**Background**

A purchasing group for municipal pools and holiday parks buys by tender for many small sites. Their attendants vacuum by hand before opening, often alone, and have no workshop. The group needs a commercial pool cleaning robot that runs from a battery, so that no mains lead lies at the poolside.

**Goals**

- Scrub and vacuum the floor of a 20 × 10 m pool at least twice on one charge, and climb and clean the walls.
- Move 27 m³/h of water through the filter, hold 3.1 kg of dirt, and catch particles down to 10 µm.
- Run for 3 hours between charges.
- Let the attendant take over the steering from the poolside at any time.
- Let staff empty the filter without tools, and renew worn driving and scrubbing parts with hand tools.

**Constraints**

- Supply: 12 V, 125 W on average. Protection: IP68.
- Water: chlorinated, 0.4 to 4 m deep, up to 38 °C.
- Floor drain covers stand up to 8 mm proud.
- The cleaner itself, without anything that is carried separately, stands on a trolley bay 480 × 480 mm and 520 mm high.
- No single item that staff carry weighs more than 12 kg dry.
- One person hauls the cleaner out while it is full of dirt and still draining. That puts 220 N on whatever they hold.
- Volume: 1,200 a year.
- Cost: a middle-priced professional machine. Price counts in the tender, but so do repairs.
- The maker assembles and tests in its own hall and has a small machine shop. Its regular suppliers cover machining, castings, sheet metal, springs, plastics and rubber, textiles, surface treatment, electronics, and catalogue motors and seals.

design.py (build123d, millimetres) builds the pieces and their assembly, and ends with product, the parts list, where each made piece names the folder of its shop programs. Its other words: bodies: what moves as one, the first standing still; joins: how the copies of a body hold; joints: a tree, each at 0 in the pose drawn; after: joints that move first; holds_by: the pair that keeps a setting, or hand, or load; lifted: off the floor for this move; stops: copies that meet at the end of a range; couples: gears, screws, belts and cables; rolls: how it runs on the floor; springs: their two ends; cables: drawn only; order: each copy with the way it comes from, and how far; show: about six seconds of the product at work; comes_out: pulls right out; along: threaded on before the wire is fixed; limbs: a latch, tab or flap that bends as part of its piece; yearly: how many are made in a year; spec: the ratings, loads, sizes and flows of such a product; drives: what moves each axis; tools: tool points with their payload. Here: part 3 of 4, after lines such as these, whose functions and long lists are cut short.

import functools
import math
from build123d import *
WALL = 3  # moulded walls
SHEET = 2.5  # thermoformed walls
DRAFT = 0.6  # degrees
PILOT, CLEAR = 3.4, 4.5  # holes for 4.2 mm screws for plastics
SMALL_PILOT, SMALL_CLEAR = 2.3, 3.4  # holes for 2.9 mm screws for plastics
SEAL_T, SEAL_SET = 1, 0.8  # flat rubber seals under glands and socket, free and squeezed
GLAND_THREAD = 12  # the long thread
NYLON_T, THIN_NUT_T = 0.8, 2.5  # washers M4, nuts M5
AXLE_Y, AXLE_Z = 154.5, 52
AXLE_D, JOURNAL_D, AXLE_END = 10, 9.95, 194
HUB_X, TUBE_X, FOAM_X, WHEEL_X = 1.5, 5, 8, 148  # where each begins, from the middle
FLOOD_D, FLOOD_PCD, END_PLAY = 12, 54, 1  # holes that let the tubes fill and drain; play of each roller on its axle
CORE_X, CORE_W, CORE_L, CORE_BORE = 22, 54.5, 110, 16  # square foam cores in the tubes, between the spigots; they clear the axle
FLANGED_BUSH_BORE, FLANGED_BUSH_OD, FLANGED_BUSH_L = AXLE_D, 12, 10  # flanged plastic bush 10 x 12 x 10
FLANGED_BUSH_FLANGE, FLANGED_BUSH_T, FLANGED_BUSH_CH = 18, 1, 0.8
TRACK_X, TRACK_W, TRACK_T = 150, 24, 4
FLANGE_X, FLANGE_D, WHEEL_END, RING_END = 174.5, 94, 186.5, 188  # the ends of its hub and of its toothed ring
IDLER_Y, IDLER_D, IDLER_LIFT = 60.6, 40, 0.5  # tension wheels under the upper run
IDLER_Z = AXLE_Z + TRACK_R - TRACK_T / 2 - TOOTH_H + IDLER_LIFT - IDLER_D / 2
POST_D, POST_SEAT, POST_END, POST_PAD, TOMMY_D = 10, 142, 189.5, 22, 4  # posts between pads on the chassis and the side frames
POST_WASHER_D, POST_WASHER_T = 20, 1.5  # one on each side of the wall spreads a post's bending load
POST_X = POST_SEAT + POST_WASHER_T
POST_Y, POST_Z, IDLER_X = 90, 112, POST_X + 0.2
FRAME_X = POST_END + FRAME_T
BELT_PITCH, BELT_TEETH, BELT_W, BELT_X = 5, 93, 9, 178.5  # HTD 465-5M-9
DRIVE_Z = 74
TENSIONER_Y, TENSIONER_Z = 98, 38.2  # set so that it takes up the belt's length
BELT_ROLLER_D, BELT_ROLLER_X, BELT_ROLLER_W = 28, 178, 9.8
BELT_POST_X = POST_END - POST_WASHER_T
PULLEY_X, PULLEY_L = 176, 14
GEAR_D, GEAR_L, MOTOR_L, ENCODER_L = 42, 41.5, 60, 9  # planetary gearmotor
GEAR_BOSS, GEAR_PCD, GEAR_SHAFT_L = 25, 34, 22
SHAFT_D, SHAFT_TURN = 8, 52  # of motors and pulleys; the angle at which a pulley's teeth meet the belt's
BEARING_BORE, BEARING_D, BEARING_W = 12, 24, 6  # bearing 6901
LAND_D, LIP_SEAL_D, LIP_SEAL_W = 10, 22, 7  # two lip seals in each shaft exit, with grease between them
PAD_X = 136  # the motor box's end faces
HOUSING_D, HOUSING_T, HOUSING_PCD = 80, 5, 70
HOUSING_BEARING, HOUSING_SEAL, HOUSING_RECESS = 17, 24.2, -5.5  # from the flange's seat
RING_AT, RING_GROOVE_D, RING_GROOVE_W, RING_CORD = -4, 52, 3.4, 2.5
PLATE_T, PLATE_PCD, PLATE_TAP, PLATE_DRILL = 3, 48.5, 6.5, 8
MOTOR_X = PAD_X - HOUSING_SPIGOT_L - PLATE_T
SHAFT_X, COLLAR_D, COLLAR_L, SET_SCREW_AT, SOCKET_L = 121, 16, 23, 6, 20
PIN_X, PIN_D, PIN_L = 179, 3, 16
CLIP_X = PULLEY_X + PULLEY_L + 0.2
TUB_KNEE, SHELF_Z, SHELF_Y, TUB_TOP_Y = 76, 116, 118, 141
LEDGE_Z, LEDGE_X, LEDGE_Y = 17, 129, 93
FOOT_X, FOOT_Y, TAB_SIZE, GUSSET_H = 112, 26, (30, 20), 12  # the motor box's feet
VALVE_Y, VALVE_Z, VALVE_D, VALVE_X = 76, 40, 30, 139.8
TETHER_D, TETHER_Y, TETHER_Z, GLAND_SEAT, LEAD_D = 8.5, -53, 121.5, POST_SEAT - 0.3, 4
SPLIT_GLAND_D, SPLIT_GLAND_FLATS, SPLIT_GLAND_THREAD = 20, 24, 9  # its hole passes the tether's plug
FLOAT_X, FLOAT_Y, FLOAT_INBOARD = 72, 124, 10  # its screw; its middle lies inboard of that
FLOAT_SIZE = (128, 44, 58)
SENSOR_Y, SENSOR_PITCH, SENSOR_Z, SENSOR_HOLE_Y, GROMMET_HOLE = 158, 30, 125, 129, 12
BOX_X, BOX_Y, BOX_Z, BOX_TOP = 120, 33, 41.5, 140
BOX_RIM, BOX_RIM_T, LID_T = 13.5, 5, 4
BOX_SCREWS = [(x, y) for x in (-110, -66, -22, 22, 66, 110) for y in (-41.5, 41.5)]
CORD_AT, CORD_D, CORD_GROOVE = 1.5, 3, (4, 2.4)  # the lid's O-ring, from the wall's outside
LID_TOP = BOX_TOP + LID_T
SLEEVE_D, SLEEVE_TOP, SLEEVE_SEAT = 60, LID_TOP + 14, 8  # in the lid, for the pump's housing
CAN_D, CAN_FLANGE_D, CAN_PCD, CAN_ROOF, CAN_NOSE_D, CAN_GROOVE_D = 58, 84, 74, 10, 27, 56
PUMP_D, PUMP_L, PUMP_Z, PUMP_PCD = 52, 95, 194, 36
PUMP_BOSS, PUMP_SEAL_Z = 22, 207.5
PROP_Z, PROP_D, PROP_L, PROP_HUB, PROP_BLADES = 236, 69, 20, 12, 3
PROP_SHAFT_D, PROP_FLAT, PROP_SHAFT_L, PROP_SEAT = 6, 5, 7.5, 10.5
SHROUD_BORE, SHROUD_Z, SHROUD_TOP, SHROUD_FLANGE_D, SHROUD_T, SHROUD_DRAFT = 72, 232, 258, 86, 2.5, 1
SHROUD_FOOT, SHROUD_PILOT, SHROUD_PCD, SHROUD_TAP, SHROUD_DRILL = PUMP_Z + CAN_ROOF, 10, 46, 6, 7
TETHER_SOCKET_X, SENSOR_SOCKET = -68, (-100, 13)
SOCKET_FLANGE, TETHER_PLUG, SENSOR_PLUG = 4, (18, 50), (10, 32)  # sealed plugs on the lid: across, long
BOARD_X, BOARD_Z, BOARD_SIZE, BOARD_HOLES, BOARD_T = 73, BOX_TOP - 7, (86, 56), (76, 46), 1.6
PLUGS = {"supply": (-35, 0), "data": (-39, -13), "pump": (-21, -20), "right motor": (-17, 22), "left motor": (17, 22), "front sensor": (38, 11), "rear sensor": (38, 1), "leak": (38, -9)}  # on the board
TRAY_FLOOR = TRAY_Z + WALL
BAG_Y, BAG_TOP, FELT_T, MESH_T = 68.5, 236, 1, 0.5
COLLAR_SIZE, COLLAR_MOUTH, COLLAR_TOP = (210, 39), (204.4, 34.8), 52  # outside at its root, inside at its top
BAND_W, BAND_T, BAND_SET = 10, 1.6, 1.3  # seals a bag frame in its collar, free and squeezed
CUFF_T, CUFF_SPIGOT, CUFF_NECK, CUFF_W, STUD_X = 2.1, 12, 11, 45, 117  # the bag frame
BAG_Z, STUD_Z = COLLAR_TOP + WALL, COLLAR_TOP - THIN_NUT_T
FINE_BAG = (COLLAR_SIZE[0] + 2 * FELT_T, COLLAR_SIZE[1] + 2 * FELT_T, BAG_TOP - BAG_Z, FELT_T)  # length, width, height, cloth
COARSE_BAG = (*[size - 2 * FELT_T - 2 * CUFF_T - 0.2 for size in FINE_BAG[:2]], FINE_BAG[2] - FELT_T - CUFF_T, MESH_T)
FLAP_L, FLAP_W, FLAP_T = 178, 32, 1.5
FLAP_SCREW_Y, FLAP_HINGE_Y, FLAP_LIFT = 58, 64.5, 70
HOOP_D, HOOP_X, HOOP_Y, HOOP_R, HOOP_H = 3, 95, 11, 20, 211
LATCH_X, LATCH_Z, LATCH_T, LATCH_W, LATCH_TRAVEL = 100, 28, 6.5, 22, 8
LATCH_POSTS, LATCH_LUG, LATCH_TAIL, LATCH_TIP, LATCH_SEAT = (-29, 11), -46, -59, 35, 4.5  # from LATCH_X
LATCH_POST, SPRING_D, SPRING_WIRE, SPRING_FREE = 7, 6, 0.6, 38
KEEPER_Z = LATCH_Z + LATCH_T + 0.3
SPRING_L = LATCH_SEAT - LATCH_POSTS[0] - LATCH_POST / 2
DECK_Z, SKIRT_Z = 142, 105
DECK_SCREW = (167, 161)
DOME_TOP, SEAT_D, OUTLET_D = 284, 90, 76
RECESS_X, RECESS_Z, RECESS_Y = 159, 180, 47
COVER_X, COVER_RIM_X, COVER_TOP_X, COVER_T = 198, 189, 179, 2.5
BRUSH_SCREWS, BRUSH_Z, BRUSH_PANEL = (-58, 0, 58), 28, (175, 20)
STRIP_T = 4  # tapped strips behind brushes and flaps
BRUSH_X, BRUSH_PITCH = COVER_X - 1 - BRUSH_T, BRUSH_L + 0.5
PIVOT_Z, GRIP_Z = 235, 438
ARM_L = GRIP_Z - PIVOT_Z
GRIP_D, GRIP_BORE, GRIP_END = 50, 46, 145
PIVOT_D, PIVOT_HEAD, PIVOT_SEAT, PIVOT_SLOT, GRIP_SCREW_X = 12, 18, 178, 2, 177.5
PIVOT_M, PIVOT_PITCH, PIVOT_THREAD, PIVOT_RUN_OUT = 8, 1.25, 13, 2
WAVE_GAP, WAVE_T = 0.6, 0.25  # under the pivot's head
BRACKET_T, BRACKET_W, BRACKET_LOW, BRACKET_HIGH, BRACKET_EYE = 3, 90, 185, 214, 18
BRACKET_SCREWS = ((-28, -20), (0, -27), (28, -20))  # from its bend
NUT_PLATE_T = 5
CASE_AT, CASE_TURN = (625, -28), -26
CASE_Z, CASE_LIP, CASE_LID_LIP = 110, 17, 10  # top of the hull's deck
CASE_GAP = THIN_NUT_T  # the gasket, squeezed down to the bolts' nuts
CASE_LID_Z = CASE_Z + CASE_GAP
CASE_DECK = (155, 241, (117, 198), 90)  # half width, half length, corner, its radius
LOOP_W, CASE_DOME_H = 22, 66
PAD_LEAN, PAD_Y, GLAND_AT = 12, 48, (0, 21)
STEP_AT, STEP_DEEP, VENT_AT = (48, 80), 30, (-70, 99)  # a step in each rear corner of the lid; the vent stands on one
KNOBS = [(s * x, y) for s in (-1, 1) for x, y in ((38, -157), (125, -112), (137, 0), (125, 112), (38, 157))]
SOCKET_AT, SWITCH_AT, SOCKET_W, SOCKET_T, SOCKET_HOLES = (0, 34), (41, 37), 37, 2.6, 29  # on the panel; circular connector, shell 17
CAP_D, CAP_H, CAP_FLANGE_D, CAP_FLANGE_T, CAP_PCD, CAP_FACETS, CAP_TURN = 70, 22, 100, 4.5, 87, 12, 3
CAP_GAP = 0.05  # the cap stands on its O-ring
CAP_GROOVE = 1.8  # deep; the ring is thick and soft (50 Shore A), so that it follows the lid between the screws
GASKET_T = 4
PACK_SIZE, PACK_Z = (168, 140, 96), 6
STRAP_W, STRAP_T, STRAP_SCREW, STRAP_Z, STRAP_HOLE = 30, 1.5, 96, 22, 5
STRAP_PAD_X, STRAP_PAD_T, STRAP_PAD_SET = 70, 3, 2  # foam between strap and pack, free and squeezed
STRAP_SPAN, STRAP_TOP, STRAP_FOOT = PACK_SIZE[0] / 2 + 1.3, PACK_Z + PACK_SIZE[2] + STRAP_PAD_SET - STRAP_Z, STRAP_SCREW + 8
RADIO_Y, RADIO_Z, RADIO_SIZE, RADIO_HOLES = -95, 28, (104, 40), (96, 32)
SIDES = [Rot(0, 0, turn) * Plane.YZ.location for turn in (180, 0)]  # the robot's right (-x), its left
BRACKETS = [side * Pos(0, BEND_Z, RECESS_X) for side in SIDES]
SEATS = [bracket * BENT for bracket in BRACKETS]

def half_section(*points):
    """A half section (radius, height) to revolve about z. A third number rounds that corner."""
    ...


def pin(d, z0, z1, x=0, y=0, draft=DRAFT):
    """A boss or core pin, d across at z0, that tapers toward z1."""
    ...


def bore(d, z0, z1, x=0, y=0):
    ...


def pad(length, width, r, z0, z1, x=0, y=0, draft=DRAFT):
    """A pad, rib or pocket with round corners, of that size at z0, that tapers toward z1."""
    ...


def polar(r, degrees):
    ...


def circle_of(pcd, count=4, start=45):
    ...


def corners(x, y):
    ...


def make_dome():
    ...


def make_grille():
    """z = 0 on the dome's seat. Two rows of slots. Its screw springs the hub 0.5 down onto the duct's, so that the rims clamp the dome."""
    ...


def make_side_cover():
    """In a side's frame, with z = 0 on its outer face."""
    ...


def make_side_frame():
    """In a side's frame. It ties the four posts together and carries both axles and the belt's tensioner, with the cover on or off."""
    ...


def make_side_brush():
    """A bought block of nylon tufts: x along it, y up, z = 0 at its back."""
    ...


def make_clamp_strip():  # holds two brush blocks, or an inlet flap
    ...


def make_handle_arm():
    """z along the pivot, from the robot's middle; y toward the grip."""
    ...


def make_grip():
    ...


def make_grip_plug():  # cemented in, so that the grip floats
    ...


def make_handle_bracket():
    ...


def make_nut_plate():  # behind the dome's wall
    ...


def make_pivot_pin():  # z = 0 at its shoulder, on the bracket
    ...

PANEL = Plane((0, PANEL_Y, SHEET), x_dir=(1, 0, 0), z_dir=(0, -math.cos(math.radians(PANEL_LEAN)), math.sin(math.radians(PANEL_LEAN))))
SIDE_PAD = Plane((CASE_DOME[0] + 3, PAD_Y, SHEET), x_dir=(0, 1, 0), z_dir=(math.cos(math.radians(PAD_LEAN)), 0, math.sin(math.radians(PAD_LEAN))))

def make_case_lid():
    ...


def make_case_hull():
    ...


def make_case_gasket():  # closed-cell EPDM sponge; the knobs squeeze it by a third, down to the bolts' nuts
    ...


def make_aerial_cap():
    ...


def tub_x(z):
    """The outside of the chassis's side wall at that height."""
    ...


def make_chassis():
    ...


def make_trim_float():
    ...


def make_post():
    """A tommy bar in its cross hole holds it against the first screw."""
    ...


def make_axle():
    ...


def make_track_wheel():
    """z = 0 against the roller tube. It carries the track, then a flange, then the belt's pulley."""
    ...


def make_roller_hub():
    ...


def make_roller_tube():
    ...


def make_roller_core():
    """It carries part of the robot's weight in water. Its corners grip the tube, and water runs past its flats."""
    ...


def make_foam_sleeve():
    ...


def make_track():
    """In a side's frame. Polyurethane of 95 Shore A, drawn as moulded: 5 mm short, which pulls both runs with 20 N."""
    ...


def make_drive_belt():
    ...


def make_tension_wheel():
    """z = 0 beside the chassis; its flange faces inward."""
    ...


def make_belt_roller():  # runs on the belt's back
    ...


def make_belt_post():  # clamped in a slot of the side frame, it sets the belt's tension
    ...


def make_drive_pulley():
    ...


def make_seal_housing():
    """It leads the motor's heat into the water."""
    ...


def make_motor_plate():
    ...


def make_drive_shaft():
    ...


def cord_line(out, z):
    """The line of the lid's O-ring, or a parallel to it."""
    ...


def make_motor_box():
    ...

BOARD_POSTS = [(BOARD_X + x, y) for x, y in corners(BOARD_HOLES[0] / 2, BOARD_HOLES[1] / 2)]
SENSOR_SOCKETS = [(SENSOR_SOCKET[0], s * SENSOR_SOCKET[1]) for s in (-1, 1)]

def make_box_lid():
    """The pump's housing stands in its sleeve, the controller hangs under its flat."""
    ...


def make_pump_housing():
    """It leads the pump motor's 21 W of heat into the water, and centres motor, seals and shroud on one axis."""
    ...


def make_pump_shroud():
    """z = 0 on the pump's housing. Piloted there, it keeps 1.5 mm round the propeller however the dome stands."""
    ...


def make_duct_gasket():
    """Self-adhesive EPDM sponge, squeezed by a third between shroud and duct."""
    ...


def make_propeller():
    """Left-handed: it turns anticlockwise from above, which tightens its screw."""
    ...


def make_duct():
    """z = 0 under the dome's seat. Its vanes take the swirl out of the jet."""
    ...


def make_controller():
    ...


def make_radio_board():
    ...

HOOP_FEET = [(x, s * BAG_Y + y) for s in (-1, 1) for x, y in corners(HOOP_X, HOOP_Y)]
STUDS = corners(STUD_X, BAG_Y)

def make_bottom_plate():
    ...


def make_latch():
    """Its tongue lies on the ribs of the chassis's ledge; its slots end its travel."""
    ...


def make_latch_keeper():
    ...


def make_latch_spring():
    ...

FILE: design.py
def make_inlet_flap():
    """y = 0 on its row of screws."""
    with BuildPart() as flap:
        with BuildSketch():
            with Locations((0, BAG_Y - FLAP_SCREW_Y)):
                RectangleRounded(FLAP_L, FLAP_W, 2)
            with Locations([(x, 0) for x in BRUSH_SCREWS]):
                Circle(CLEAR / 2, mode=Mode.SUBTRACT)
        extrude(amount=FLAP_T)
    return flap.part


def make_bag_hoop():
    with BuildPart() as hoop:
        with BuildLine(Plane.XZ):
            FilletPolyline((-HOOP_X, 0), (-HOOP_X, HOOP_H), (HOOP_X, HOOP_H), (HOOP_X, 0), radius=HOOP_R)
        with BuildSketch(Plane((-HOOP_X, 0, 0))):
            Circle(HOOP_D / 2)
        sweep()
    return hoop.part


def bag_outline(bag, inset):
    _, width, height, _ = bag
    with BuildSketch() as outline:
        Rectangle(width - 2 * inset, height - width / 2, align=(Align.CENTER, Align.MIN))
        with Locations((0, height - width / 2)):
            Circle(width / 2 - inset)
    return outline.sketch


def bag_panel(bag):
    """One strip of filter cloth, over the hoops; y is up."""
    length, _, _, cloth = bag
    with BuildPart() as panel:
        extrude(bag_outline(bag, 0) - bag_outline(bag, cloth), amount=length / 2, both=True)
    return panel.part


def bag_end(bag):
    cloth = bag[-1]
    with BuildPart() as end:
        extrude(bag_outline(bag, cloth), amount=cloth)
    return end.part


def make_coarse_bag_panel(): return bag_panel(COARSE_BAG)
def make_coarse_bag_end(): return bag_end(COARSE_BAG)
def make_fine_bag_panel(): return bag_panel(FINE_BAG)
def make_fine_bag_end(): return bag_end(FINE_BAG)


CUFF = [size - 2 * BAND_SET for size in COLLAR_MOUTH]  # the outside of a bag frame's spigot


def make_bag_frame():
    """z = 0 on its collar. The mesh bag is sewn inside its neck and the felt bag outside, so that all water passes both."""
    throat, neck = [size - 2 * CUFF_T for size in CUFF], [size - 2 * CUFF_T for size in COLLAR_SIZE]
    with BuildPart() as frame:
        with BuildSketch():
            RectangleRounded(FINE_BAG[0] + 4, CUFF_W, 4)
            SlotCenterToCenter(2 * STUD_X, 18)
            with GridLocations(2 * STUD_X, 0, 2, 1):
                Circle(5.5 / 2, mode=Mode.SUBTRACT)
        extrude(amount=WALL)
        add([pad(*CUFF, 2, 0, -CUFF_SPIGOT), pad(*COLLAR_SIZE, 0.5, WALL, WALL + CUFF_NECK)])
        add([pad(*throat, 0.5, WALL, -CUFF_SPIGOT), pad(*neck, 0, WALL, WALL + CUFF_NECK, draft=-DRAFT)], mode=Mode.SUBTRACT)
    return frame.part


def make_pack_strap():
    x, top, foot, t = STRAP_SPAN, STRAP_TOP, STRAP_FOOT, STRAP_T / 2
    with BuildPart() as strap:
        with BuildSketch(Plane.XZ):
            with BuildLine():
                FilletPolyline((-foot, t), (-x - t, t), (-x - t, top + t), (x + t, top + t), (x + t, t), (foot, t), radius=STRAP_T + t)
                offset(amount=t, side=Side.BOTH, kind=Kind.INTERSECTION)
            make_face()
            Rectangle(2 * foot, 200, mode=Mode.INTERSECT)
        extrude(amount=STRAP_W / 2, both=True)
        add([bore(STRAP_HOLE, 0, STRAP_T, s * STRAP_SCREW) for s in (-1, 1)], mode=Mode.SUBTRACT)
    return strap.part


# ================================================================ bought parts
def ring(outside, inside, height, z=0):
    with BuildPart() as part:
        with BuildSketch(Plane.XY.offset(z)):
            Circle(outside / 2)
            Circle(inside / 2, mode=Mode.SUBTRACT)
        extrude(amount=height)
    return part.part


def hexagon(flats, z0, z1):
    with BuildPart() as part:
        with BuildSketch(Plane.XY.offset(z0)):
            RegularPolygon(flats / 2, 6, major_radius=False)
        extrude(amount=z1 - z0)
    return part.part


def pan_screw(d, length, head, high, point=0):
    """ISO 7045, or with a point, a screw for plastics."""
    tip = [(0.1 * d, -length), (d / 2, point - length)] if point else [(0.39 * d, -length), (d / 2, 0.12 * d - length)]
    with BuildPart() as screw:
        revolve(half_section((0, -length), *tip, (d / 2, 0), (head / 2, 0), (head / 2, 0.5 * high), (0.43 * head, 0.82 * high), (0.3 * head, high), (0, high)), Axis.Z)
        with BuildSketch(Plane.XY.offset(high)):
            Rectangle(0.5 * head, 0.12 * head)
            Rectangle(0.12 * head, 0.5 * head)
        extrude(amount=-0.55 * high, mode=Mode.SUBTRACT)
    return screw.part


def cap_screw(d, length, head, key):  # ISO 4762
    with BuildPart() as screw:
        add([bore(d, -length, 0), bore(head, 0, d)])
        add(hexagon(key, 0.45 * d, d), mode=Mode.SUBTRACT)
    return screw.part


def flat_screw(length):  # ISO 10642, M4
    with BuildPart() as screw:
        revolve(half_section((0, -length), (1.6, -length), (2, 0.4 - length), (2, -2.48), (4.48, 0), (0, 0)), Axis.Z)
        add(hexagon(2.5, -1.8, 0), mode=Mode.SUBTRACT)
    return screw.part


def lock_nut(d, flats, body, high):  # ISO 7040
    with BuildPart() as nut:
        add([hexagon(flats, 0, body), pin(0.94 * flats, body, high, draft=15)])
        add(bore(d, 0, high), mode=Mode.SUBTRACT)
    return nut.part


def dome_nut(d, flats, body):  # DIN 1587
    r = 0.47 * flats
    with BuildPart() as nut:
        add([hexagon(flats, 0, body), bore(2 * r, body, 2 * d)])
        fillet(nut.edges().sort_by(Axis.Z)[-1], 0.9 * r)
        add(bore(d, 0, 1.2 * d), mode=Mode.SUBTRACT)
    return nut.part


def o_ring(inside, cord):
    with BuildPart() as part:
        Torus((inside + cord) / 2, cord / 2)
    return part.part


def gland(d, flats, high, thread_l):
    """Body, seal and dome nut of a cable gland, closed on the tether; z = 0 on the wall."""
    with BuildPart() as part:
        add([bore(d, -thread_l, 0), bore(flats, 0, 1), hexagon(flats, 1, 5.5), bore(d, 5.5, 7), hexagon(flats, 7, 0.64 * high)])
        revolve(half_section((0, 0.64 * high), (0.48 * flats, 0.64 * high), (0.46 * flats, 0.85 * high), (0.36 * flats, high), (0, high)), Axis.Z)
        add([bore(TETHER_D + 0.3, 0, high), bore(d - 5, -thread_l, 5)], mode=Mode.SUBTRACT)
    return part.part


def plain_nut(d, flats, high=5):
    with BuildPart() as nut:
        add(hexagon(flats, 0, high))
        add(bore(d, 0, high), mode=Mode.SUBTRACT)
    return nut.part


def panel_socket(d, flats, nose):
    """A sealed socket with potted leads; z = 0 on the wall. Its plug's nose screws into it."""
    with BuildPart() as socket:
        add([bore(d, -GLAND_THREAD, 0), bore(flats, 0, 1), hexagon(flats, 1, SOCKET_FLANGE)])
        add(bore(nose, SOCKET_FLANGE - 7, SOCKET_FLANGE), mode=Mode.SUBTRACT)
    return socket.part


def sealed_plug(d, length, nose, cable):
    """Moulded on its cable, with a knurled ring; z = 0 on its socket."""
    r = d / 2
    with BuildPart() as plug:
        revolve(half_section((0, -6), (nose / 2, -6), (nose / 2, 0), (r, 0), (r, 0.25 * length), (r - 0.7, 0.25 * length), (r - 0.7, 0.7 * length), (cable / 2 + 1, length), (0, length)), Axis.Z)
    return plug.part


def make_plastic_screw(): return pan_screw(4.2, 16, 8, 3.5, 3.4)
def make_short_plastic_screw(): return pan_screw(4.2, 13, 8, 3.5, 3.4)
def make_float_screw(): return pan_screw(4.2, 70, 8, 3.5, 3.4)
def make_small_plastic_screw(): return pan_screw(2.9, 9.5, 5.5, 2.4, 2.3)
def make_frame_screw(): return pan_screw(5, 12, 9.5, 3.7)
def make_post_screw(): return pan_screw(5, 16, 9.5, 3.7)
def make_small_screw(): return pan_screw(3, 10, 5.6, 2.4)
def make_motor_screw(): return cap_screw(4, 8, 7, 3)
def make_pump_screw(): return cap_screw(4, 16, 7, 3)
def make_plate_screw(): return cap_screw(3, 8, 5.5, 2.5)
def make_brush_screw(): return flat_screw(12)
def make_flap_screw(): return flat_screw(10)
def make_cap_screw(): return flat_screw(12)
def make_pivot_nut(): return lock_nut(PIVOT_M, 13, 6.8, 9.2)
def make_cap_nut(): return dome_nut(4, 7, 3.2)
def make_socket_nut(): return dome_nut(3, 5.5, 2.4)
def make_bolt_nut(): return plain_nut(5, 8, THIN_NUT_T)
def make_insulating_washer(): return ring(9, 4.3, NYLON_T)
def make_thrust_washer(): return ring(20, 10.3, 1)
def make_post_washer(): return ring(POST_WASHER_D, 5.3, POST_WASHER_T)
def make_float_washer(): return ring(15, 4.4, 1)
def make_seal_washer(): return ring(7, 4.1, 1)

def make_small_seal_washer(): return ring(7.5, 3.1, 1)
def make_bearing_inner(): return ring(15.8, BEARING_BORE, BEARING_W)
def make_bearing_outer(): return ring(BEARING_D, 16.4, BEARING_W)
def make_housing_ring(): return o_ring(RING_GROOVE_D, RING_CORD)
def make_pump_ring(): return o_ring(CAN_GROOVE_D, RING_CORD)
def make_cap_ring(): return o_ring(CAP_D, RING_CORD)
def make_tether_gland(): return gland(16, 19, 23, GLAND_THREAD)
def make_tether_gland_seal(): return ring(19, 16.1, SEAL_T)
def make_tether_gland_nut(): return plain_nut(16, 22)
def make_split_gland(): return gland(SPLIT_GLAND_D, SPLIT_GLAND_FLATS, 20, SPLIT_GLAND_THREAD)
def make_split_gland_nut(): return plain_nut(SPLIT_GLAND_D, SPLIT_GLAND_FLATS)
def make_tether_socket(): return panel_socket(16, 19, 12)
def make_tether_plug(): return sealed_plug(*TETHER_PLUG, 12, TETHER_D)
def make_sensor_socket(): return panel_socket(12, 15, 8)
def make_sensor_plug(): return sealed_plug(*SENSOR_PLUG, 8, LEAD_D)
def make_sensor_gland_seal(): return ring(15, 12.1, SEAL_T)
def make_sensor_gland_nut(): return plain_nut(12, 18)


def make_wave_washer():
    """Three waves, a little higher than the gap that they press in."""
    rims = [Edge.make_spline([Vector(*polar(d / 2, a), WAVE_GAP / 2 - WAVE_T / 2 + 0.3 * math.sin(math.radians(3 * a))) for a in range(0, 360, 15)], periodic=True) for d in (PIVOT_D + 0.6, PIVOT_HEAD - 0.5)]
    with BuildPart() as washer:
        extrude(Face.make_surface_from_curves(*rims), amount=WAVE_T, dir=(0, 0, 1))
    return washer.part


def make_case_bolt():
    with BuildPart() as bolt:
        add([bore(5, -20, 0), hexagon(8, 0, 3.5)])
    return bolt.part


def make_set_screw():
    with BuildPart() as screw:
        revolve(half_section((0, -5), (1.55, -5), (2, -4.5), (2, 0), (0, 0)), Axis.Z)
        add(hexagon(2, -1.95, 0), mode=Mode.SUBTRACT)
    return screw.part


def make_cross_pin():
    with BuildPart() as dowel:
        add(bore(PIN_D, 0, PIN_L))
        chamfer(dowel.edges().filter_by(GeomType.CIRCLE), 0.3)
    return dowel.part


def make_e_clip():
    with BuildPart() as clip:
        with BuildSketch():
            Circle(6)
            Circle(3, mode=Mode.SUBTRACT)
            Polygon((0, -2.6), (7, -3.2), (7, 3.2), (0, 2.6), align=None, mode=Mode.SUBTRACT)
        extrude(amount=0.7)
    return clip.part


def make_flanged_bush_bush():
    with BuildPart() as bush:
        with Locations((0, 0, FLANGED_BUSH_T - FLANGED_BUSH_L)):
            Cylinder(FLANGED_BUSH_OD / 2, FLANGED_BUSH_L, align=(Align.CENTER, Align.CENTER, Align.MIN))
        chamfer(bush.edges().filter_by(GeomType.CIRCLE).sort_by(Axis.Z)[0], FLANGED_BUSH_CH, FLANGED_BUSH_CH * math.tan(math.radians(30)), reference=bush.faces().filter_by(GeomType.CYLINDER)[0])
        Cylinder(FLANGED_BUSH_FLANGE / 2, FLANGED_BUSH_T, align=(Align.CENTER, Align.CENTER, Align.MIN))
        Cylinder(FLANGED_BUSH_BORE / 2, 3 * FLANGED_BUSH_L, mode=Mode.SUBTRACT)
        rims = bush.edges().filter_by(GeomType.CIRCLE)
        chamfer(rims.group_by(Axis.Z)[-1].sort_by(SortBy.RADIUS)[0], 0.3 * FLANGED_BUSH_T)
        fillet(rims.group_by(Axis.Z)[-1].sort_by(SortBy.RADIUS)[-1], 0.2 * FLANGED_BUSH_T)
    return bush.part


def shaft_seal(shaft):
    """Free, before lip and rim are squeezed. The open side, with its spring, faces the water at +z."""
    r, w = shaft / 2, LIP_SEAL_W
    section = ((0.93, 0), (1.02, 0.1), (1.02, 0.9), (0.93, 1), (0.76, 1), (0.72, 0.28), (0.3, 0.28), (0.25, 0.42), (0.4, 0.6), (0.36, 0.88), (0.23, 0.95), (-0.05, 0.72), (0.2, 0.28), (0.22, 0))
    with BuildPart() as seal:
        revolve(half_section(*[(r + a * (LIP_SEAL_D / 2 - r), b * w) for a, b in section]), Axis.Z)
    return seal.part


def make_lip_seal(): return shaft_seal(LAND_D)
def make_pump_seal(): return shaft_seal(SHAFT_D)


def make_case_vent():
    """A membrane under a hexagon cap: it passes air and a cell's gas, but no water. z = 0 on the wall."""
    with BuildPart() as vent:
        add([bore(12, -10, 0), bore(15, 0, 1), hexagon(17, 1, 4), pin(16, 4, 6, draft=20)])
        add(bore(7, -10, 3), mode=Mode.SUBTRACT)
    return vent.part


def make_lid_ring():
    with BuildPart() as cord:
        path = cord_line(0, 0).wire()
        with BuildSketch(Plane(path @ 0, z_dir=path % 0)):
            Circle(CORD_D / 2)
        sweep(path=path)
    return cord.part


def make_gearmotor():
    """z = 0 on its face: gearhead, motor and Hall encoder."""
    end = -GEAR_L - MOTOR_L
    with BuildPart() as motor:
        add([bore(GEAR_D, -GEAR_L, 0), bore(GEAR_BOSS, 0, 2.5), bore(GEAR_D - 0.6, end, -GEAR_L), bore(GEAR_D - 4, end - ENCODER_L, end)])
        add([ring(GEAR_D + 1, GEAR_D - 0.8, 0.5, z) for z in (-9, 2 - GEAR_L)], mode=Mode.SUBTRACT)
        add([bore(SHAFT_D + 0.1, -8, 3), *[bore(4, -8, 0, x, y) for x, y in circle_of(GEAR_PCD)]], mode=Mode.SUBTRACT)
    return motor.part


def make_gearmotor_shaft():
    with BuildPart() as shaft:
        add(bore(SHAFT_D, -8, GEAR_SHAFT_L))
        with Locations((SHAFT_D - 1, 0, GEAR_SHAFT_L)):
            Box(SHAFT_D, SHAFT_D, 32, mode=Mode.SUBTRACT)
    return shaft.part


def make_pump_motor():
    with BuildPart() as motor:
        add([bore(PUMP_D, -PUMP_L, 0), bore(PUMP_BOSS, 0, 2.5), bore(18, -PUMP_L - 2, -PUMP_L)])
        add([ring(PUMP_D + 1, PUMP_D - 0.8, 0.5, z) for z in (-10, 14 - PUMP_L)], mode=Mode.SUBTRACT)
        add([bore(SHAFT_D + 0.1, -8, 3), *[bore(4, -8, 0, x, y) for x, y in circle_of(PUMP_PCD)]], mode=Mode.SUBTRACT)
    return motor.part


def make_pump_shaft():
    step = PROP_Z - PUMP_Z
    end = step + PROP_SHAFT_L
    with BuildPart() as shaft:
        revolve(half_section((0, -8), (SHAFT_D / 2, -8), (SHAFT_D / 2, step - 1), (SHAFT_D / 2 - 0.3, step), (PROP_SHAFT_D / 2, step), (PROP_SHAFT_D / 2, end), (1.5, end), (1.5, end - 10), (0, end - 10)), Axis.Z)
        with Locations((PROP_FLAT, 0, end)):
            Box(PROP_SHAFT_D, PROP_SHAFT_D, 2 * PROP_SHAFT_L, mode=Mode.SUBTRACT)
    return shaft.part


def make_drain_valve():
    """An umbrella valve; z = 0 on its seat."""
    grip = tub_x(VALVE_Z) - WALL - VALVE_X
    with BuildPart() as valve:
        revolve(half_section((0, 2.6), (5, 2.4), (VALVE_D / 2, 0.8), (VALVE_D / 2, 0), (2.45, 0), (2.45, grip - 0.05), (3.1, grip - 0.05), (3.1, grip - 1), (1.2, grip - 5), (0, grip - 5)), Axis.Z)
    return valve.part


def make_grommet():
    r = GROMMET_HOLE / 2
    with BuildPart() as grommet:
        revolve(half_section((3.5, -1.5), (r, -1.5), (r + 1, 0), (r, 0), (r, WALL), (r + 1.5, WALL), (r + 0.5, WALL + 1.5), (3.5, WALL + 1.5)), Axis.Z)
    return grommet.part


def make_infrared_sensor():
    """It looks along +y through the gap between the rollers; z = 0 under its bosses."""
    with BuildPart() as sensor:
        add([pad(12, 24, 2, 0, -28, 0, 4, 0), pad(SENSOR_PITCH + 10, 10, 4, 0, -WALL, 0, 0, 0)])
        add(Solid.make_cylinder(4, 1.5, Plane((0, 16, -22), z_dir=(0, 1, 0))))
        add([bore(CLEAR, -WALL, 0, s * SENSOR_PITCH / 2) for s in (-1, 1)], mode=Mode.SUBTRACT)
    return sensor.part


def make_desiccant(): return pad(60, 40, 4, 0, 6, draft=20)
def make_leak_probe(): return pad(24, 14, 2, 0, 3, draft=0)
def make_strap_pad(): return pad(20, STRAP_W, 0, 0, -STRAP_PAD_T, draft=0)
def make_aerial(): return bore(44, -1, 0)
def make_battery_pack(): return pad(*PACK_SIZE[:2], 6, 0, PACK_SIZE[2], draft=0)


def make_bag_band():
    """Stretched on a bag frame's spigot. The water's pressure presses the spigot out against it."""
    with BuildPart() as band:
        with BuildSketch():
            RectangleRounded(*[size + 2 * BAND_T - 0.3 for size in CUFF], 2 + BAND_T)
            RectangleRounded(*[size - 0.3 for size in CUFF], 2, mode=Mode.SUBTRACT)
        extrude(amount=BAND_W)
    return band.part


def make_case_knob():
    with BuildPart() as knob:
        revolve(half_section((2.5, 0), (5.5, 0), (5.2, 7), (8.5, 8), (8.5, 13), (7.5, 14), (4, 14), (4, 11.5), (2.5, 11.5)), Axis.Z)
        add([bore(3, 7, 14, x, y) for x, y in circle_of(18.6, 10)], mode=Mode.SUBTRACT)
    return knob.part


def make_charging_socket():
    with BuildPart() as socket:
        add([pad(SOCKET_W, SOCKET_W, 4, 0, SOCKET_T, draft=0), bore(27, SOCKET_T, 12), bore(23.8, -15, 0)])
        add([ring(23, 19, 8, 4), bore(20, 10, 12), *[bore(2.4, 4, 12, x, y) for x, y in circle_of(11, 6) + [(0, 0)]]], mode=Mode.SUBTRACT)
        add([bore(SMALL_CLEAR, 0, SOCKET_T, x, y) for x, y in corners(SOCKET_HOLES / 2, SOCKET_HOLES / 2)], mode=Mode.SUBTRACT)
    return socket.part


def make_socket_gasket():
    with BuildPart() as gasket:
        with BuildSketch():
            RectangleRounded(SOCKET_W, SOCKET_W, 4)
            Circle(12, mode=Mode.SUBTRACT)
            with GridLocations(SOCKET_HOLES, SOCKET_HOLES, 2, 2):
                Circle(SMALL_CLEAR / 2, mode=Mode.SUBTRACT)
        extrude(amount=SEAL_T)
    return gasket.part


def make_switch():
    """z = 0 on the panel's outside; M12 bush."""
    with BuildPart() as switch:
        add([pad(17.5, 29, 1, -SHEET, -SHEET - 20, draft=0), bore(12, -SHEET, 7)])
        add([pad(6.3, 0.8, 0, -SHEET - 20, -SHEET - 28, 0, y, 0) for y in (-9.5, 0)])
        add(Solid.make_sphere(3.55).moved(Pos(0, 0, 5)), mode=Mode.SUBTRACT)
        add(pin(9, 7, 5, draft=30), mode=Mode.SUBTRACT)
    return switch.part


def make_switch_lever():
    """With its rubber sleeve; the pivot at the origin."""
    with BuildPart() as lever:
        Sphere(3.5)
        revolve(half_section((0, 0), (2.2, 0), (2.4, 7), (3.6, 8), (4, 19), (3, 21.5), (0, 22)), Axis.Z)
    return lever.part


def make_switch_boot():
    """Its rib is squeezed flat on the panel."""
    with BuildPart() as boot:
        revolve(half_section((6, 0), (7.5, 0), (8, -0.8), (9.5, -0.8), (10, 0), (11, 0), (11, 5), (9.5, 8), (5.5, 10.5), (4.6, 10.5), (4.6, 8.5), (6, 7.5)), Axis.Z)
    return boot.part


# ================================================================ where things stand
FLIP = Rot(180, 0, 0)
ENDS = [Rot(0, 0, turn) for turn in (180, 0)]  # front and rear, or right and left
ROLLERS = [side * Pos(s * AXLE_Y, AXLE_Z) * Rot(0, 0, 90 - 90 * s) for side in SIDES for s in (1, -1)]  # the first of each side has the belt
IDLERS = [side * Pos(s * IDLER_Y, IDLER_Z) for side in SIDES for s in (1, -1)]
POSTS = [side * Pos(s * POST_Y, POST_Z) for side in SIDES for s in (1, -1)]
TENSIONERS = [side * Pos(TENSIONER_Y, TENSIONER_Z) for side in SIDES]
DRIVES = [side * Pos(0, DRIVE_Z) for side in SIDES]
SHAFTS = [drive * Rot(0, 0, SHAFT_TURN) for drive in DRIVES]
PIVOTS = [side * Pos(0, PIVOT_Z) for side in SIDES]
EXITS = [drive * Pos(0, 0, PAD_X) for drive in DRIVES]
BEARINGS = [at * Pos(0, 0, HOUSING_BEARING) for at in EXITS]
LATCHES = [end * Pos(LATCH_X, 0, LATCH_Z) for end in ENDS]
BAGS = [Plane.YZ.location * Pos(s * BAG_Y, BAG_Z) for s in (-1, 1)]
FLAPS = [end * Pos(0, FLAP_SCREW_Y, TRAY_FLOOR) for end in ENDS]
SENSORS = [end * Pos(0, SENSOR_Y, SENSOR_Z) for end in ENDS]
CONTROLLER = Pos(BOARD_X, 0, BOARD_Z) * FLIP
CASE = Pos(*CASE_AT) * Rot(0, 0, CASE_TURN)
CASE_LID = CASE * Pos(0, 0, CASE_LID_Z)
CAP = CASE_LID * Pos(0, 0, CASE_DOME_H + SHEET + CAP_GAP)
SOCKET, SWITCH = (CASE_LID * PANEL.location * Pos(*at) for at in (SOCKET_AT, SWITCH_AT))
CASE_GLAND = CASE_LID * SIDE_PAD.location * Pos(*GLAND_AT)
RADIO = CASE * Pos(0, RADIO_Y, RADIO_Z)
SPLIT_GLAND = SIDES[0] * Pos(-TETHER_Y, TETHER_Z, GLAND_SEAT)
VENT = CASE_LID * Pos(*VENT_AT, CASE_DOME_H + SHEET - STEP_DEEP)
M16_FITTINGS = [(Pos(TETHER_SOCKET_X, 0, LID_TOP + SEAL_SET), LID_T + SEAL_SET), (CASE_GLAND * Pos(0, 0, SEAL_SET), SHEET + SEAL_SET)]  # with what each grips
M12_FITTINGS = [(Pos(x, y, LID_TOP + SEAL_SET), LID_T + SEAL_SET) for x, y in SENSOR_SOCKETS] + [(VENT * Pos(0, 0, SEAL_SET), SHEET + SEAL_SET)]
FLOATS = [Pos(x, y, SHELF_Z + WALL) * Rot(0, 0, 180 * (y < 0)) for x, y in corners(FLOAT_X, FLOAT_Y)]
CUFFS = [Pos(0, s * BAG_Y, COLLAR_TOP) for s in (-1, 1)]
SEAL = Pos(0, 0, -(SEAL_T + SEAL_SET) / 2)  # a flat seal, from the face that presses it
SWITCH_THROW = 13


def up(z):
    return Pos(0, 0, z)


def inside_wall(at):
    """A washer's place inside the chassis, where it meets the leaning wall."""
    return at * up(tub_x(at.position.Z - 6) - WALL) * FLIP


if __name__ == "__main__":
    plastic_screw, short_screw, small_plastic_screw, frame_screw = make_plastic_screw(), make_short_plastic_screw(), make_small_plastic_screw(), make_frame_screw()
    post, bush, washer, strip, seal = make_post(), make_flanged_bush_bush(), make_thrust_washer(), make_clamp_strip(), make_lip_seal()
    small_screw, seal_washer, plate_screw = make_small_screw(), make_seal_washer(), make_plate_screw()

    def each(piece, places):
        return [place * piece for place in places]

    assembly = Compound(children=[
        make_chassis(),  # Chassis-1
        make_dome(),  # Dome-1
        *each(short_screw, [Pos(x, y, DECK_Z) for x, y in corners(*DECK_SCREW)]),  # Short plastic screw
        up(DOME_TOP) * make_grille(),  # Grille-1
        up(DOME_TOP - SHEET) * make_duct(),  # Duct-1
        up(DOME_TOP + 0.8) * plastic_screw,  # Plastic screw-1
        *each(make_side_cover(), [side * up(COVER_X) for side in SIDES]),  # Side cover
        *each(make_side_brush(), [side * Pos(s * BRUSH_PITCH / 2, BRUSH_Z, BRUSH_X) for side in SIDES for s in (-1, 1)]),  # Side brush
        *each(strip, [side * Pos(0, BRUSH_Z, BRUSH_X - STRIP_T) for side in SIDES]),  # Clamp strip
        *each(make_brush_screw(), [side * Pos(u, BRUSH_Z, COVER_X + 1.4) for side in SIDES for u in BRUSH_SCREWS]),  # Brush screw
        *each(post, [at * up(POST_X) for at in POSTS + IDLERS]),  # Post
        *each(make_post_washer(), [at * up(POST_SEAT) for at in POSTS + IDLERS] + [inside_wall(at) for at in POSTS + IDLERS] + [at * up(BELT_POST_X) for at in TENSIONERS]),  # Post washer
        *each(make_post_screw(), [inside_wall(at) * up(POST_WASHER_T) for at in POSTS + IDLERS]),  # Post screw
        *each(make_side_frame(), [side * up(POST_END) for side in SIDES]),  # Side frame
        *each(frame_screw, [at * up(FRAME_X + COVER_T) for at in POSTS]),  # Frame screw
        *each(frame_screw, [at * up(AXLE_END + COVER_T) for at in ROLLERS]),  # Frame screw
        *each(make_axle(), [at * up(-AXLE_END) for at in ROLLERS[:2]]),  # Axle
        *each(make_track_wheel(), [at * up(WHEEL_X) for at in ROLLERS]),  # Track wheel
        *each(make_roller_tube(), [at * up(TUBE_X) for at in ROLLERS]),  # Roller tube
        *each(make_roller_core(), [at * up(CORE_X) for at in ROLLERS]),  # Roller core
        *each(make_roller_hub(), [at * up(HUB_X) for at in ROLLERS]),  # Roller hub
        *each(make_foam_sleeve(), [at * up(FOAM_X) for at in ROLLERS]),  # Foam sleeve
        *each(bush, [at * up(WHEEL_END) for at in ROLLERS] + [at * up(HUB_X) * FLIP for at in ROLLERS]),  # Bush
        *each(washer, [at * up(WHEEL_END + FLANGED_BUSH_T + END_PLAY / 2) for at in ROLLERS] + [at * up(-0.5) for at in ROLLERS[:2]]),  # Thrust washer
        *each(make_track(), [side * up(TRACK_X) for side in SIDES]),  # Track
        *each(make_tension_wheel(), [at * up(IDLER_X) for at in IDLERS]),  # Tension wheel
        *each(make_drive_belt(), [side * up(BELT_X) for side in SIDES]),  # Drive belt
        *each(make_drive_pulley(), [at * up(PULLEY_X) for at in SHAFTS]),  # Drive pulley
        *each(make_cross_pin(), [at * Pos(0, PIN_L / 2, PIN_X) * Rot(90, 0, 0) for at in SHAFTS]),  # Cross pin
        *each(make_e_clip(), [at * up(CLIP_X) for at in SHAFTS]),  # E-clip
        *each(make_belt_post(), [at * up(BELT_POST_X) * FLIP for at in TENSIONERS]),  # Belt post
        *each(make_belt_roller(), [at * up(BELT_ROLLER_X) for at in TENSIONERS]),  # Belt roller
        *each(make_drive_shaft(), [at * up(SHAFT_X) for at in SHAFTS]),  # Drive shaft
        *each(make_set_screw(), [at * Pos(COLLAR_D / 2, 0, SHAFT_X + SET_SCREW_AT) * Rot(0, 90, 0) for at in SHAFTS]),  # Set screw
        *each(make_gearmotor(), [at * up(MOTOR_X) for at in DRIVES]),  # Gearmotor
        *each(make_gearmotor_shaft(), [at * up(MOTOR_X) for at in SHAFTS]),  # Gearmotor shaft
        *each(make_motor_plate(), [at * up(MOTOR_X) for at in DRIVES]),  # Motor plate
        *each(make_motor_screw(), [at * Pos(u, v, MOTOR_X + PLATE_T) for at in DRIVES for u, v in circle_of(GEAR_PCD)]),  # Motor screw
        *each(plate_screw, [at * Pos(u, v, MOTOR_X) * FLIP for at in DRIVES for u, v in circle_of(PLATE_PCD, 4, 0)]),  # Plate screw
        *each(make_seal_housing(), EXITS),  # Seal housing
        *each(make_housing_ring(), [at * up(RING_AT) for at in EXITS]),  # Housing O-ring
        *each(make_insulating_washer(), [at * Pos(u, v, HOUSING_T) for at in EXITS for u, v in circle_of(HOUSING_PCD)] + [Pos(x, y, SLEEVE_TOP + HOUSING_T) for x, y in circle_of(CAN_PCD)]),  # Insulating washer
        *each(plastic_screw, [at * Pos(u, v, HOUSING_T + NYLON_T) for at in EXITS for u, v in circle_of(HOUSING_PCD)]),  # Plastic screw
        *each(make_bearing_inner(), BEARINGS),  # Bearing inner ring
        *each(make_bearing_outer(), BEARINGS),  # Bearing outer ring
        *each(seal, [at * up(HOUSING_SEAL + k * LIP_SEAL_W) for k in (0, 1) for at in EXITS]),  # Lip seal
        *each(make_pump_seal(), [up(PUMP_SEAL_Z + k * LIP_SEAL_W) for k in (0, 1)]),  # Pump seal
        make_motor_box(),  # Motor box-1
        *each(plastic_screw, [Pos(x, y, LEDGE_Z) * FLIP for x, y in corners(FOOT_X, FOOT_Y)]),  # Plastic screw
        up(BOX_TOP - CORD_GROOVE[1] / 2) * make_lid_ring(),  # Lid O-ring-1
        make_box_lid(),  # Box lid-1
        *each(plastic_screw, [Pos(x, y, LID_TOP) for x, y in BOX_SCREWS]),  # Plastic screw
        *each(plastic_screw, [Pos(x, y, SLEEVE_TOP + HOUSING_T + NYLON_T) for x, y in circle_of(CAN_PCD)]),  # Plastic screw
        Pos(-55, 0, BOX_Z + WALL) * make_desiccant(),  # Desiccant-1
        *each(make_leak_probe(), [up(BOX_Z + WALL), CASE * Pos(0, RADIO_Y + 7, WALL)]),  # Leak probe
        up(PUMP_Z) * make_pump_motor(),  # Pump motor-1
        up(PUMP_Z) * make_pump_shaft(),  # Pump shaft-1
        up(SLEEVE_TOP) * make_pump_housing(),  # Pump housing-1
        up(SLEEVE_TOP + RING_AT) * make_pump_ring(),  # Pump O-ring-1
        *each(seal_washer, [Pos(x, y, PUMP_Z + CAN_ROOF) for x, y in circle_of(PUMP_PCD)]),  # Seal washer
        *each(make_pump_screw(), [Pos(x, y, PUMP_Z + CAN_ROOF + 1) for x, y in circle_of(PUMP_PCD)]),  # Pump screw
        up(SHROUD_FOOT) * make_pump_shroud(),  # Pump shroud-1
        *each(plate_screw, [Pos(x, y, SHROUD_FOOT + WALL) for x, y in circle_of(SHROUD_PCD, 4, 0)]),  # Plate screw
        up(SHROUD_TOP) * make_duct_gasket(),  # Duct gasket-1
        up(PROP_Z) * make_propeller(),  # Propeller-1
        up(PROP_Z + PROP_SEAT) * small_screw,  # Small screw-1
        CONTROLLER * make_controller(),  # Controller-1
        *each(small_plastic_screw, [Pos(x, y, BOARD_Z - BOARD_T) * FLIP for x, y in BOARD_POSTS]),  # Small plastic screw
        SPLIT_GLAND * make_split_gland(),  # Split gland-1
        SPLIT_GLAND * up(tub_x(TETHER_Z - SPLIT_GLAND_FLATS / 2) - WALL - GLAND_SEAT) * FLIP * make_split_gland_nut(),  # Split gland nut-1
        M16_FITTINGS[0][0] * make_tether_socket(),  # Tether socket-1
        M16_FITTINGS[0][0] * up(SOCKET_FLANGE) * make_tether_plug(),  # Tether plug-1
        M16_FITTINGS[1][0] * make_tether_gland(),  # Tether gland-1
        *each(make_tether_gland_seal(), [at * SEAL for at, wall in M16_FITTINGS]),  # Tether gland seal
        *each(make_tether_gland_nut(), [at * up(-wall - 5) for at, wall in M16_FITTINGS]),  # Tether gland nut
        *each(make_sensor_socket(), [at for at, wall in M12_FITTINGS[:2]]),  # Sensor socket
        *each(make_sensor_plug(), [at * up(SOCKET_FLANGE) for at, wall in M12_FITTINGS[:2]]),  # Sensor plug
        M12_FITTINGS[2][0] * make_case_vent(),  # Case vent-1
        *each(make_sensor_gland_seal(), [at * SEAL for at, wall in M12_FITTINGS]),  # Sensor gland seal
        *each(make_sensor_gland_nut(), [at * up(-wall - 5) for at, wall in M12_FITTINGS]),  # Sensor gland nut
        *each(make_infrared_sensor(), SENSORS),  # Infrared sensor
        *each(short_screw, [at * Pos(s * SENSOR_PITCH / 2, 0, -WALL) * FLIP for at in SENSORS for s in (-1, 1)]),  # Short plastic screw
        *each(make_grommet(), [end * Pos(0, SENSOR_HOLE_Y, SHELF_Z) for end in ENDS]),  # Grommet
        *each(make_drain_valve(), [side * Pos(s * VALVE_Y, VALVE_Z, VALVE_X) for side in SIDES for s in (-1, 1)]),  # Drain valve
        *each(make_trim_float(), [at * Pos(0, -FLOAT_INBOARD) for at in FLOATS]),  # Trim float
        *each(make_float_washer(), [at * up(FLOAT_SIZE[2]) for at in FLOATS]),  # Float washer
        *each(make_float_screw(), [at * up(FLOAT_SIZE[2] + 1) for at in FLOATS]),  # Float screw
        make_bottom_plate(),  # Bottom plate-1
        *each(make_latch(), LATCHES),  # Latch
        *each(make_latch_spring(), [at * Pos(LATCH_SEAT - SPRING_L, 0, SPRING_D / 2 + 0.1) * Rot(0, 90, 0) for at in LATCHES]),  # Latch spring
        *each(make_latch_keeper(), [at * Pos(sum(LATCH_POSTS) / 2, 0, KEEPER_Z - LATCH_Z) for at in LATCHES]),  # Latch keeper
        *each(small_plastic_screw, [at * Pos(x, 0, KEEPER_Z - LATCH_Z + STRAP_T) for at in LATCHES for x in LATCH_POSTS]),  # Small plastic screw
        *each(make_inlet_flap(), FLAPS),  # Inlet flap
        *each(strip, [at * up(FLAP_T) for at in FLAPS]),  # Clamp strip
        *each(make_flap_screw(), [at * Pos(x, 0, 0.1 - WALL) * FLIP for at in FLAPS for x in BRUSH_SCREWS]),  # Flap screw
        *each(make_bag_hoop(), [Pos(0, y, TRAY_FLOOR + 1) for x, y in HOOP_FEET if x > 0]),  # Bag hoop
        *each(make_bag_frame(), CUFFS),  # Bag frame
        *each(make_coarse_bag_panel(), BAGS),  # Coarse bag panel
        *each(make_fine_bag_panel(), BAGS),  # Fine bag panel
        *each(make_coarse_bag_end(), [at * up(z) for at in BAGS for z in (-COARSE_BAG[0] / 2, COARSE_BAG[0] / 2 - MESH_T)]),  # Coarse bag end
        *each(make_fine_bag_end(), [at * up(z) for at in BAGS for z in (-FINE_BAG[0] / 2, FINE_BAG[0] / 2 - FELT_T)]),  # Fine bag end
        *each(make_bag_band(), [at * up(-BAND_W) for at in CUFFS]),  # Bag band
        *each(make_handle_arm(), PIVOTS),  # Handle arm
        PIVOTS[1] * Pos(0, ARM_L) * make_grip(),  # Grip-1
        *each(make_grip_plug(), [at * Pos(0, ARM_L, GRIP_END) for at in PIVOTS]),  # Grip plug
        *each(plastic_screw, [at * Pos(0, ARM_L, GRIP_SCREW_X) for at in PIVOTS]),  # Plastic screw
        *each(make_handle_bracket(), BRACKETS),  # Handle bracket
        *each(make_nut_plate(), [at * up(-SHEET - NUT_PLATE_T) for at in SEATS]),  # Nut plate
        *each(frame_screw, [at * Pos(u, v, BRACKET_T) for at in SEATS for u, v in BRACKET_SCREWS]),  # Frame screw
        *each(frame_screw, [at * up(FRAME_X) for at in IDLERS + TENSIONERS]),  # Frame screw
        *each(make_pivot_pin(), [at * up(RECESS_X + BRACKET_T) for at in PIVOTS]),  # Pivot pin
        *each(make_wave_washer(), [at * up(PIVOT_SEAT) for at in PIVOTS]),  # Wave washer
        *each(make_pivot_nut(), [at * up(RECESS_X) * FLIP for at in PIVOTS]),  # Pivot nut
        CASE * make_case_hull(),  # Case hull-1
        CASE * up(CASE_Z - (GASKET_T - CASE_GAP) / 2) * make_case_gasket(),  # Case gasket-1
        CASE_LID * make_case_lid(),  # Case lid-1
        *each(make_case_bolt(), [CASE * Pos(x, y, CASE_Z - WALL) * FLIP for x, y in KNOBS] + [Pos(x, y, STUD_Z - WALL) * FLIP for x, y in STUDS]),  # Case bolt

        *each(make_bolt_nut(), [CASE * Pos(x, y, CASE_Z) for x, y in KNOBS] + [Pos(x, y, STUD_Z) for x, y in STUDS]),  # Bolt nut
        *each(make_case_knob(), [CASE_LID * Pos(x, y, SHEET) for x, y in KNOBS] + [Pos(x, y, BAG_Z) for x, y in STUDS]),  # Case knob
        CASE * up(PACK_Z) * make_battery_pack(),  # Battery pack-1
        CASE * up(STRAP_Z) * make_pack_strap(),  # Pack strap-1
        *each(plastic_screw, [CASE * Pos(s * STRAP_SCREW, 0, STRAP_Z + STRAP_T) for s in (-1, 1)]),  # Plastic screw
        *each(make_strap_pad(), [CASE * Pos(s * STRAP_PAD_X, 0, STRAP_Z + STRAP_TOP) for s in (-1, 1)]),  # Strap pad
        RADIO * make_radio_board(),  # Radio board-1
        *each(small_plastic_screw, [RADIO * Pos(x, y, BOARD_T) for x, y in corners(RADIO_HOLES[0] / 2, RADIO_HOLES[1] / 2)]),  # Small plastic screw
        CAP * make_aerial_cap(),  # Aerial cap-1
        CAP * up(CAP_H - WALL) * make_aerial(),  # Aerial-1
        CAP * up(CAP_GROOVE / 2) * make_cap_ring(),  # Cap O-ring-1
        *each(make_cap_screw(), [CAP * Pos(x, y, CAP_FLANGE_T - 0.1) for x, y in circle_of(CAP_PCD, 4, CAP_TURN)]),  # Cap screw
        *each(seal_washer, [CAP * Pos(x, y, -SHEET - CAP_GAP) * FLIP for x, y in circle_of(CAP_PCD, 4, CAP_TURN)]),  # Seal washer
        *each(make_cap_nut(), [CAP * Pos(x, y, -SHEET - CAP_GAP - 1) * FLIP for x, y in circle_of(CAP_PCD, 4, CAP_TURN)]),  # Cap nut
        SOCKET * up(SEAL_SET) * make_charging_socket(),  # Charging socket-1
        SOCKET * up(SEAL_SET) * SEAL * make_socket_gasket(),  # Socket gasket-1
        *each(small_screw, [SOCKET * Pos(u, v, SEAL_SET + SOCKET_T) for u, v in corners(SOCKET_HOLES / 2, SOCKET_HOLES / 2)]),  # Small screw
        *each(make_small_seal_washer(), [SOCKET * Pos(u, v, -SHEET) * FLIP for u, v in corners(SOCKET_HOLES / 2, SOCKET_HOLES / 2)]),  # Small seal washer
        *each(make_socket_nut(), [SOCKET * Pos(u, v, -SHEET - 1) * FLIP for u, v in corners(SOCKET_HOLES / 2, SOCKET_HOLES / 2)]),  # Socket nut
        SWITCH * make_switch(),  # Switch-1
        SWITCH * up(5) * Rot(SWITCH_THROW, 0, 0) * make_switch_lever(),  # Switch lever-1
        SWITCH * make_switch_boot(),  # Switch boot-1
    ])


# ================================================================ the product
def at(place, *point):
    return [round(v, 3) for v in (place * Pos(*point)).position]


def way(place, *direction):
    return [round(b - a, 4) for a, b in zip(place.position, (place * Pos(*direction)).position)]


def copies(name, first, last=None):
    return [f"{name}-{k}" for k in range(first, (last or first) + 1)]


def put(names, direction=None, travel=30, **more):
    return {"put": names, **({"from": direction, "travel": travel} if direction else {}), **more}


def made(name, material, finish, **more):
    return {name: {"folder": name.lower().replace(" ", "_"), "material": material, "finish": finish, **more}}


def standard(name, size, finish="stainless steel"):
    return {name: {"bought": size, "material": "stainless steel 316", "finish": finish}}


def bought(name, what, material, finish, grams, **more):
    return {name: {"bought": what, "material": material, "finish": finish, "grams": grams, **more}}


def thread(d, pitch, start, end, male=False):
    return {"male": male, "d": d, "pitch": pitch, "from": list(start), "to": list(end)}


def face_threads(pcd):
    return [thread(4, 0.7, (x, y, 0), (x, y, -8)) for x, y in circle_of(pcd)]


def cable(d, finish, *stations):
    """Each station: a place, a point in it, and the way that the cable runs there."""
    return {"d": d, "finish": finish, "through": [["frame", at(place, *point), way(place, *Vector(direction).normalized())] for place, point, direction in stations]}


def hauling_line():
    """A floating rope, with one eye round the grip and one round the float's front carrying loop."""
    y, z = CASE_DECK[1] - LOOP_W / 2, CASE_Z - CASE_LIP / 2
    line = cable(10, "#d9b23a fabric",
                 (O, (0, 12, GRIP_Z + 62), DOWN), (O, (0, 33, GRIP_Z), DOWN), (O, (0, 0, GRIP_Z - 33), (0, -1, 0)), (O, (0, -33, GRIP_Z), UP), (O, (0, 0, GRIP_Z + 62), UP),
                 (O, (260, -130, 600), (0.9, -0.4, 0)),
                 (CASE, (0, -y, z + 60), DOWN), (CASE, (0, -y - 28, z), DOWN), (CASE, (0, -y, z - 28), (0, 1, 0)), (CASE, (0, 28 - y, z), UP), (CASE, (0, 12 - y, z + 60), UP))
    for station in line["through"][:5]:  # this eye swings with the handle
        station[0] = "handle"
    return line


def plugged(board, place, height):
    """The last stations of a lead: it runs straight through its mated plug, to the contacts in the header."""
    return [(board, (*place, BOARD_T + z), DOWN) for z in (height, height / 3)]


def plug(name, height):
    """Where the wires leave a mated plug of the controller."""
    return BOARD_X + PLUGS[name][0], -PLUGS[name][1], BOARD_Z - BOARD_T - height


UP, DOWN, OUT, IN = [0, 0, 1], [0, 0, -1], [[-1, 0, 0], [1, 0, 0]], [[1, 0, 0], [-1, 0, 0]]
O, BLACK, GREY, STEEL = Pos(), "#141516 plastic", "#8b9192 plastic", "stainless steel 316"
SIDE_NAMES, ROLLER_NAMES = ("right", "left"), ("right front roller", "right rear roller", "left rear roller", "left front roller")
GEARMOTOR = "planetary gear motor 42 mm, brushed, 12 V 2.2 A 20 W, 27:1, 90 rpm, 1.5 N m, Hall encoder"
PUMP_MOTOR = "pump motor 52 mm, brushed, 12 V 8.3 A 100 W, 2800 rpm, 0.27 N m, hard-chromed stainless 8 mm shaft stepped to 6"
TOGGLE = "toggle switch M12, on-off, 20 A 12 V, with sealing boot"
LIP_SEAL = "rotary shaft seal {} x 22 x 7, pressure type, 2 bar at 3000 rpm, FKM, stainless spring"


def post_steps(k, first, direction):
    """A side's two upper posts (first = 1) or tension wheels' posts (5), each screwed to its pad from inside."""
    pair = [first + 2 * k, first + 2 * k + 1]
    return [*[put([f"{name}-{n}"], direction(n), 40) for n in pair for name in ("Post washer", "Post")],
            put([f"Post washer-{n + 8}" for n in pair], IN[k], 10), put([f"Post screw-{n}" for n in pair], IN[k], 20)]


def drive_steps(k):
    """The bearing goes on its shaft and both into the housing; then the seals, from the nose; the set screw last, once the motor is bolted on."""
    n, radial = k + 1, way(SHAFTS[k], 1, 0, 0)
    return [
        {"group": f"drive {n}", "steps": [
            put([f"Seal housing-{n}"]),
            {"group": f"shaft {n}", "steps": [put([f"Drive shaft-{n}"]), put([f"Bearing outer ring-{n}", f"Bearing inner ring-{n}"], OUT[k], 45)]}, put([f"@shaft {n}"], IN[k], 80),
            put([f"Lip seal-{n}"], OUT[k], 40), put([f"Lip seal-{n + 2}"], OUT[k], 35),
            {"group": f"motor {n}", "steps": [put([f"Gearmotor-{n}", f"Gearmotor shaft-{n}"]), put([f"Motor plate-{n}"], OUT[k]), put(copies("Motor screw", 4 * k + 1, 4 * k + 4), OUT[k])]},
            put([f"@motor {n}"], IN[k]), put(copies("Plate screw", 4 * k + 1, 4 * k + 4), IN[k], 12), put([f"Set screw-{n}"], radial, 30), put([f"Housing O-ring-{n}"], in_place="opened")]},
        put([f"@drive {n}"], OUT[k], 150), put(copies("Insulating washer", 4 * k + 1, 4 * k + 4), OUT[k]), put(copies("Plastic screw", 4 * k + 2, 4 * k + 5), OUT[k]),
        put([f"Cross pin-{n}"], way(SHAFTS[k], 0, 1, 0), 16), put([f"Drive pulley-{n}"], OUT[k]), put([f"E-clip-{n}"], way(SHAFTS[k], -1, 0, 0), 12),
        put(copies("Tension wheel", 2 * k + 1, 2 * k + 2), OUT[k], 55)]


def roller_steps(n):
    out, inward = OUT[n > 2], IN[n > 2]
    return {"group": f"roller {n}", "steps": [
        put([f"Track wheel-{n}"]), put([f"Bush-{n}"], out, 15), put([f"Roller tube-{n}"], inward), put([f"Roller core-{n}"], inward, 130), put([f"Foam sleeve-{n}"], inward, 145), put([f"Roller hub-{n}"], inward), put([f"Bush-{n + 4}"], inward, 15)]}


def axle_steps(n, other):
    return {"group": f"axle {n}", "steps": [
        put([f"Axle-{n}"]), put([f"Thrust washer-{n + 4}"], OUT[0], 200), roller_steps(n), put([f"@roller {n}"], OUT[0], 200), roller_steps(other), put([f"@roller {other}"], OUT[1], 200),
        put([f"Thrust washer-{n}"], OUT[0], 10), put([f"Thrust washer-{other}"], OUT[1], 10)]}


def frame_steps(k):
    """Its holes go over the chamfered ends of both axles; then the belt is set, in full view."""
    n = k + 1
    return [{"group": f"side frame {n}", "steps": [
                put([f"Belt post-{n}"]), put([f"Belt roller-{n}"], OUT[k], 15), put([f"Post washer-{n + 16}"], OUT[k], 10), put([f"Side frame-{n}"], OUT[k], 10), put([f"Frame screw-{n + 18}"], OUT[k], 15)]},
            put([f"@side frame {n}"], OUT[k]), put(copies("Frame screw", 2 * k + 15, 2 * k + 16), OUT[k])]


def cover_steps(k):
    n = k + 1
    return [{"group": f"cover {n}", "steps": [put([f"Side cover-{n}"]), put(copies("Side brush", 2 * k + 1, 2 * k + 2), DOWN, 20), put([f"Clamp strip-{n}"], IN[k]), put(copies("Brush screw", 3 * k + 1, 3 * k + 3), OUT[k])]},
            put([f"@cover {n}"], OUT[k]), put(copies("Frame screw", 2 * k + 1, 2 * k + 2) + copies("Frame screw", 2 * k + 5, 2 * k + 6), OUT[k])]


def arm_steps(k):
    n = k + 1
    return [{"group": f"arm {n}", "steps": [put([f"Handle arm-{n}"]), put([f"Wave washer-{n}"], OUT[k]), put([f"Pivot pin-{n}"], OUT[k], 45), put([f"Handle bracket-{n}"], IN[k], 20), put([f"Pivot nut-{n}"], IN[k], 15)]},
            put([f"@arm {n}"], OUT[k], 45), put([f"Nut plate-{n}"], IN[k], 10), put(copies("Frame screw", 3 * k + 9, 3 * k + 11), way(SEATS[k], *UP), 15)]
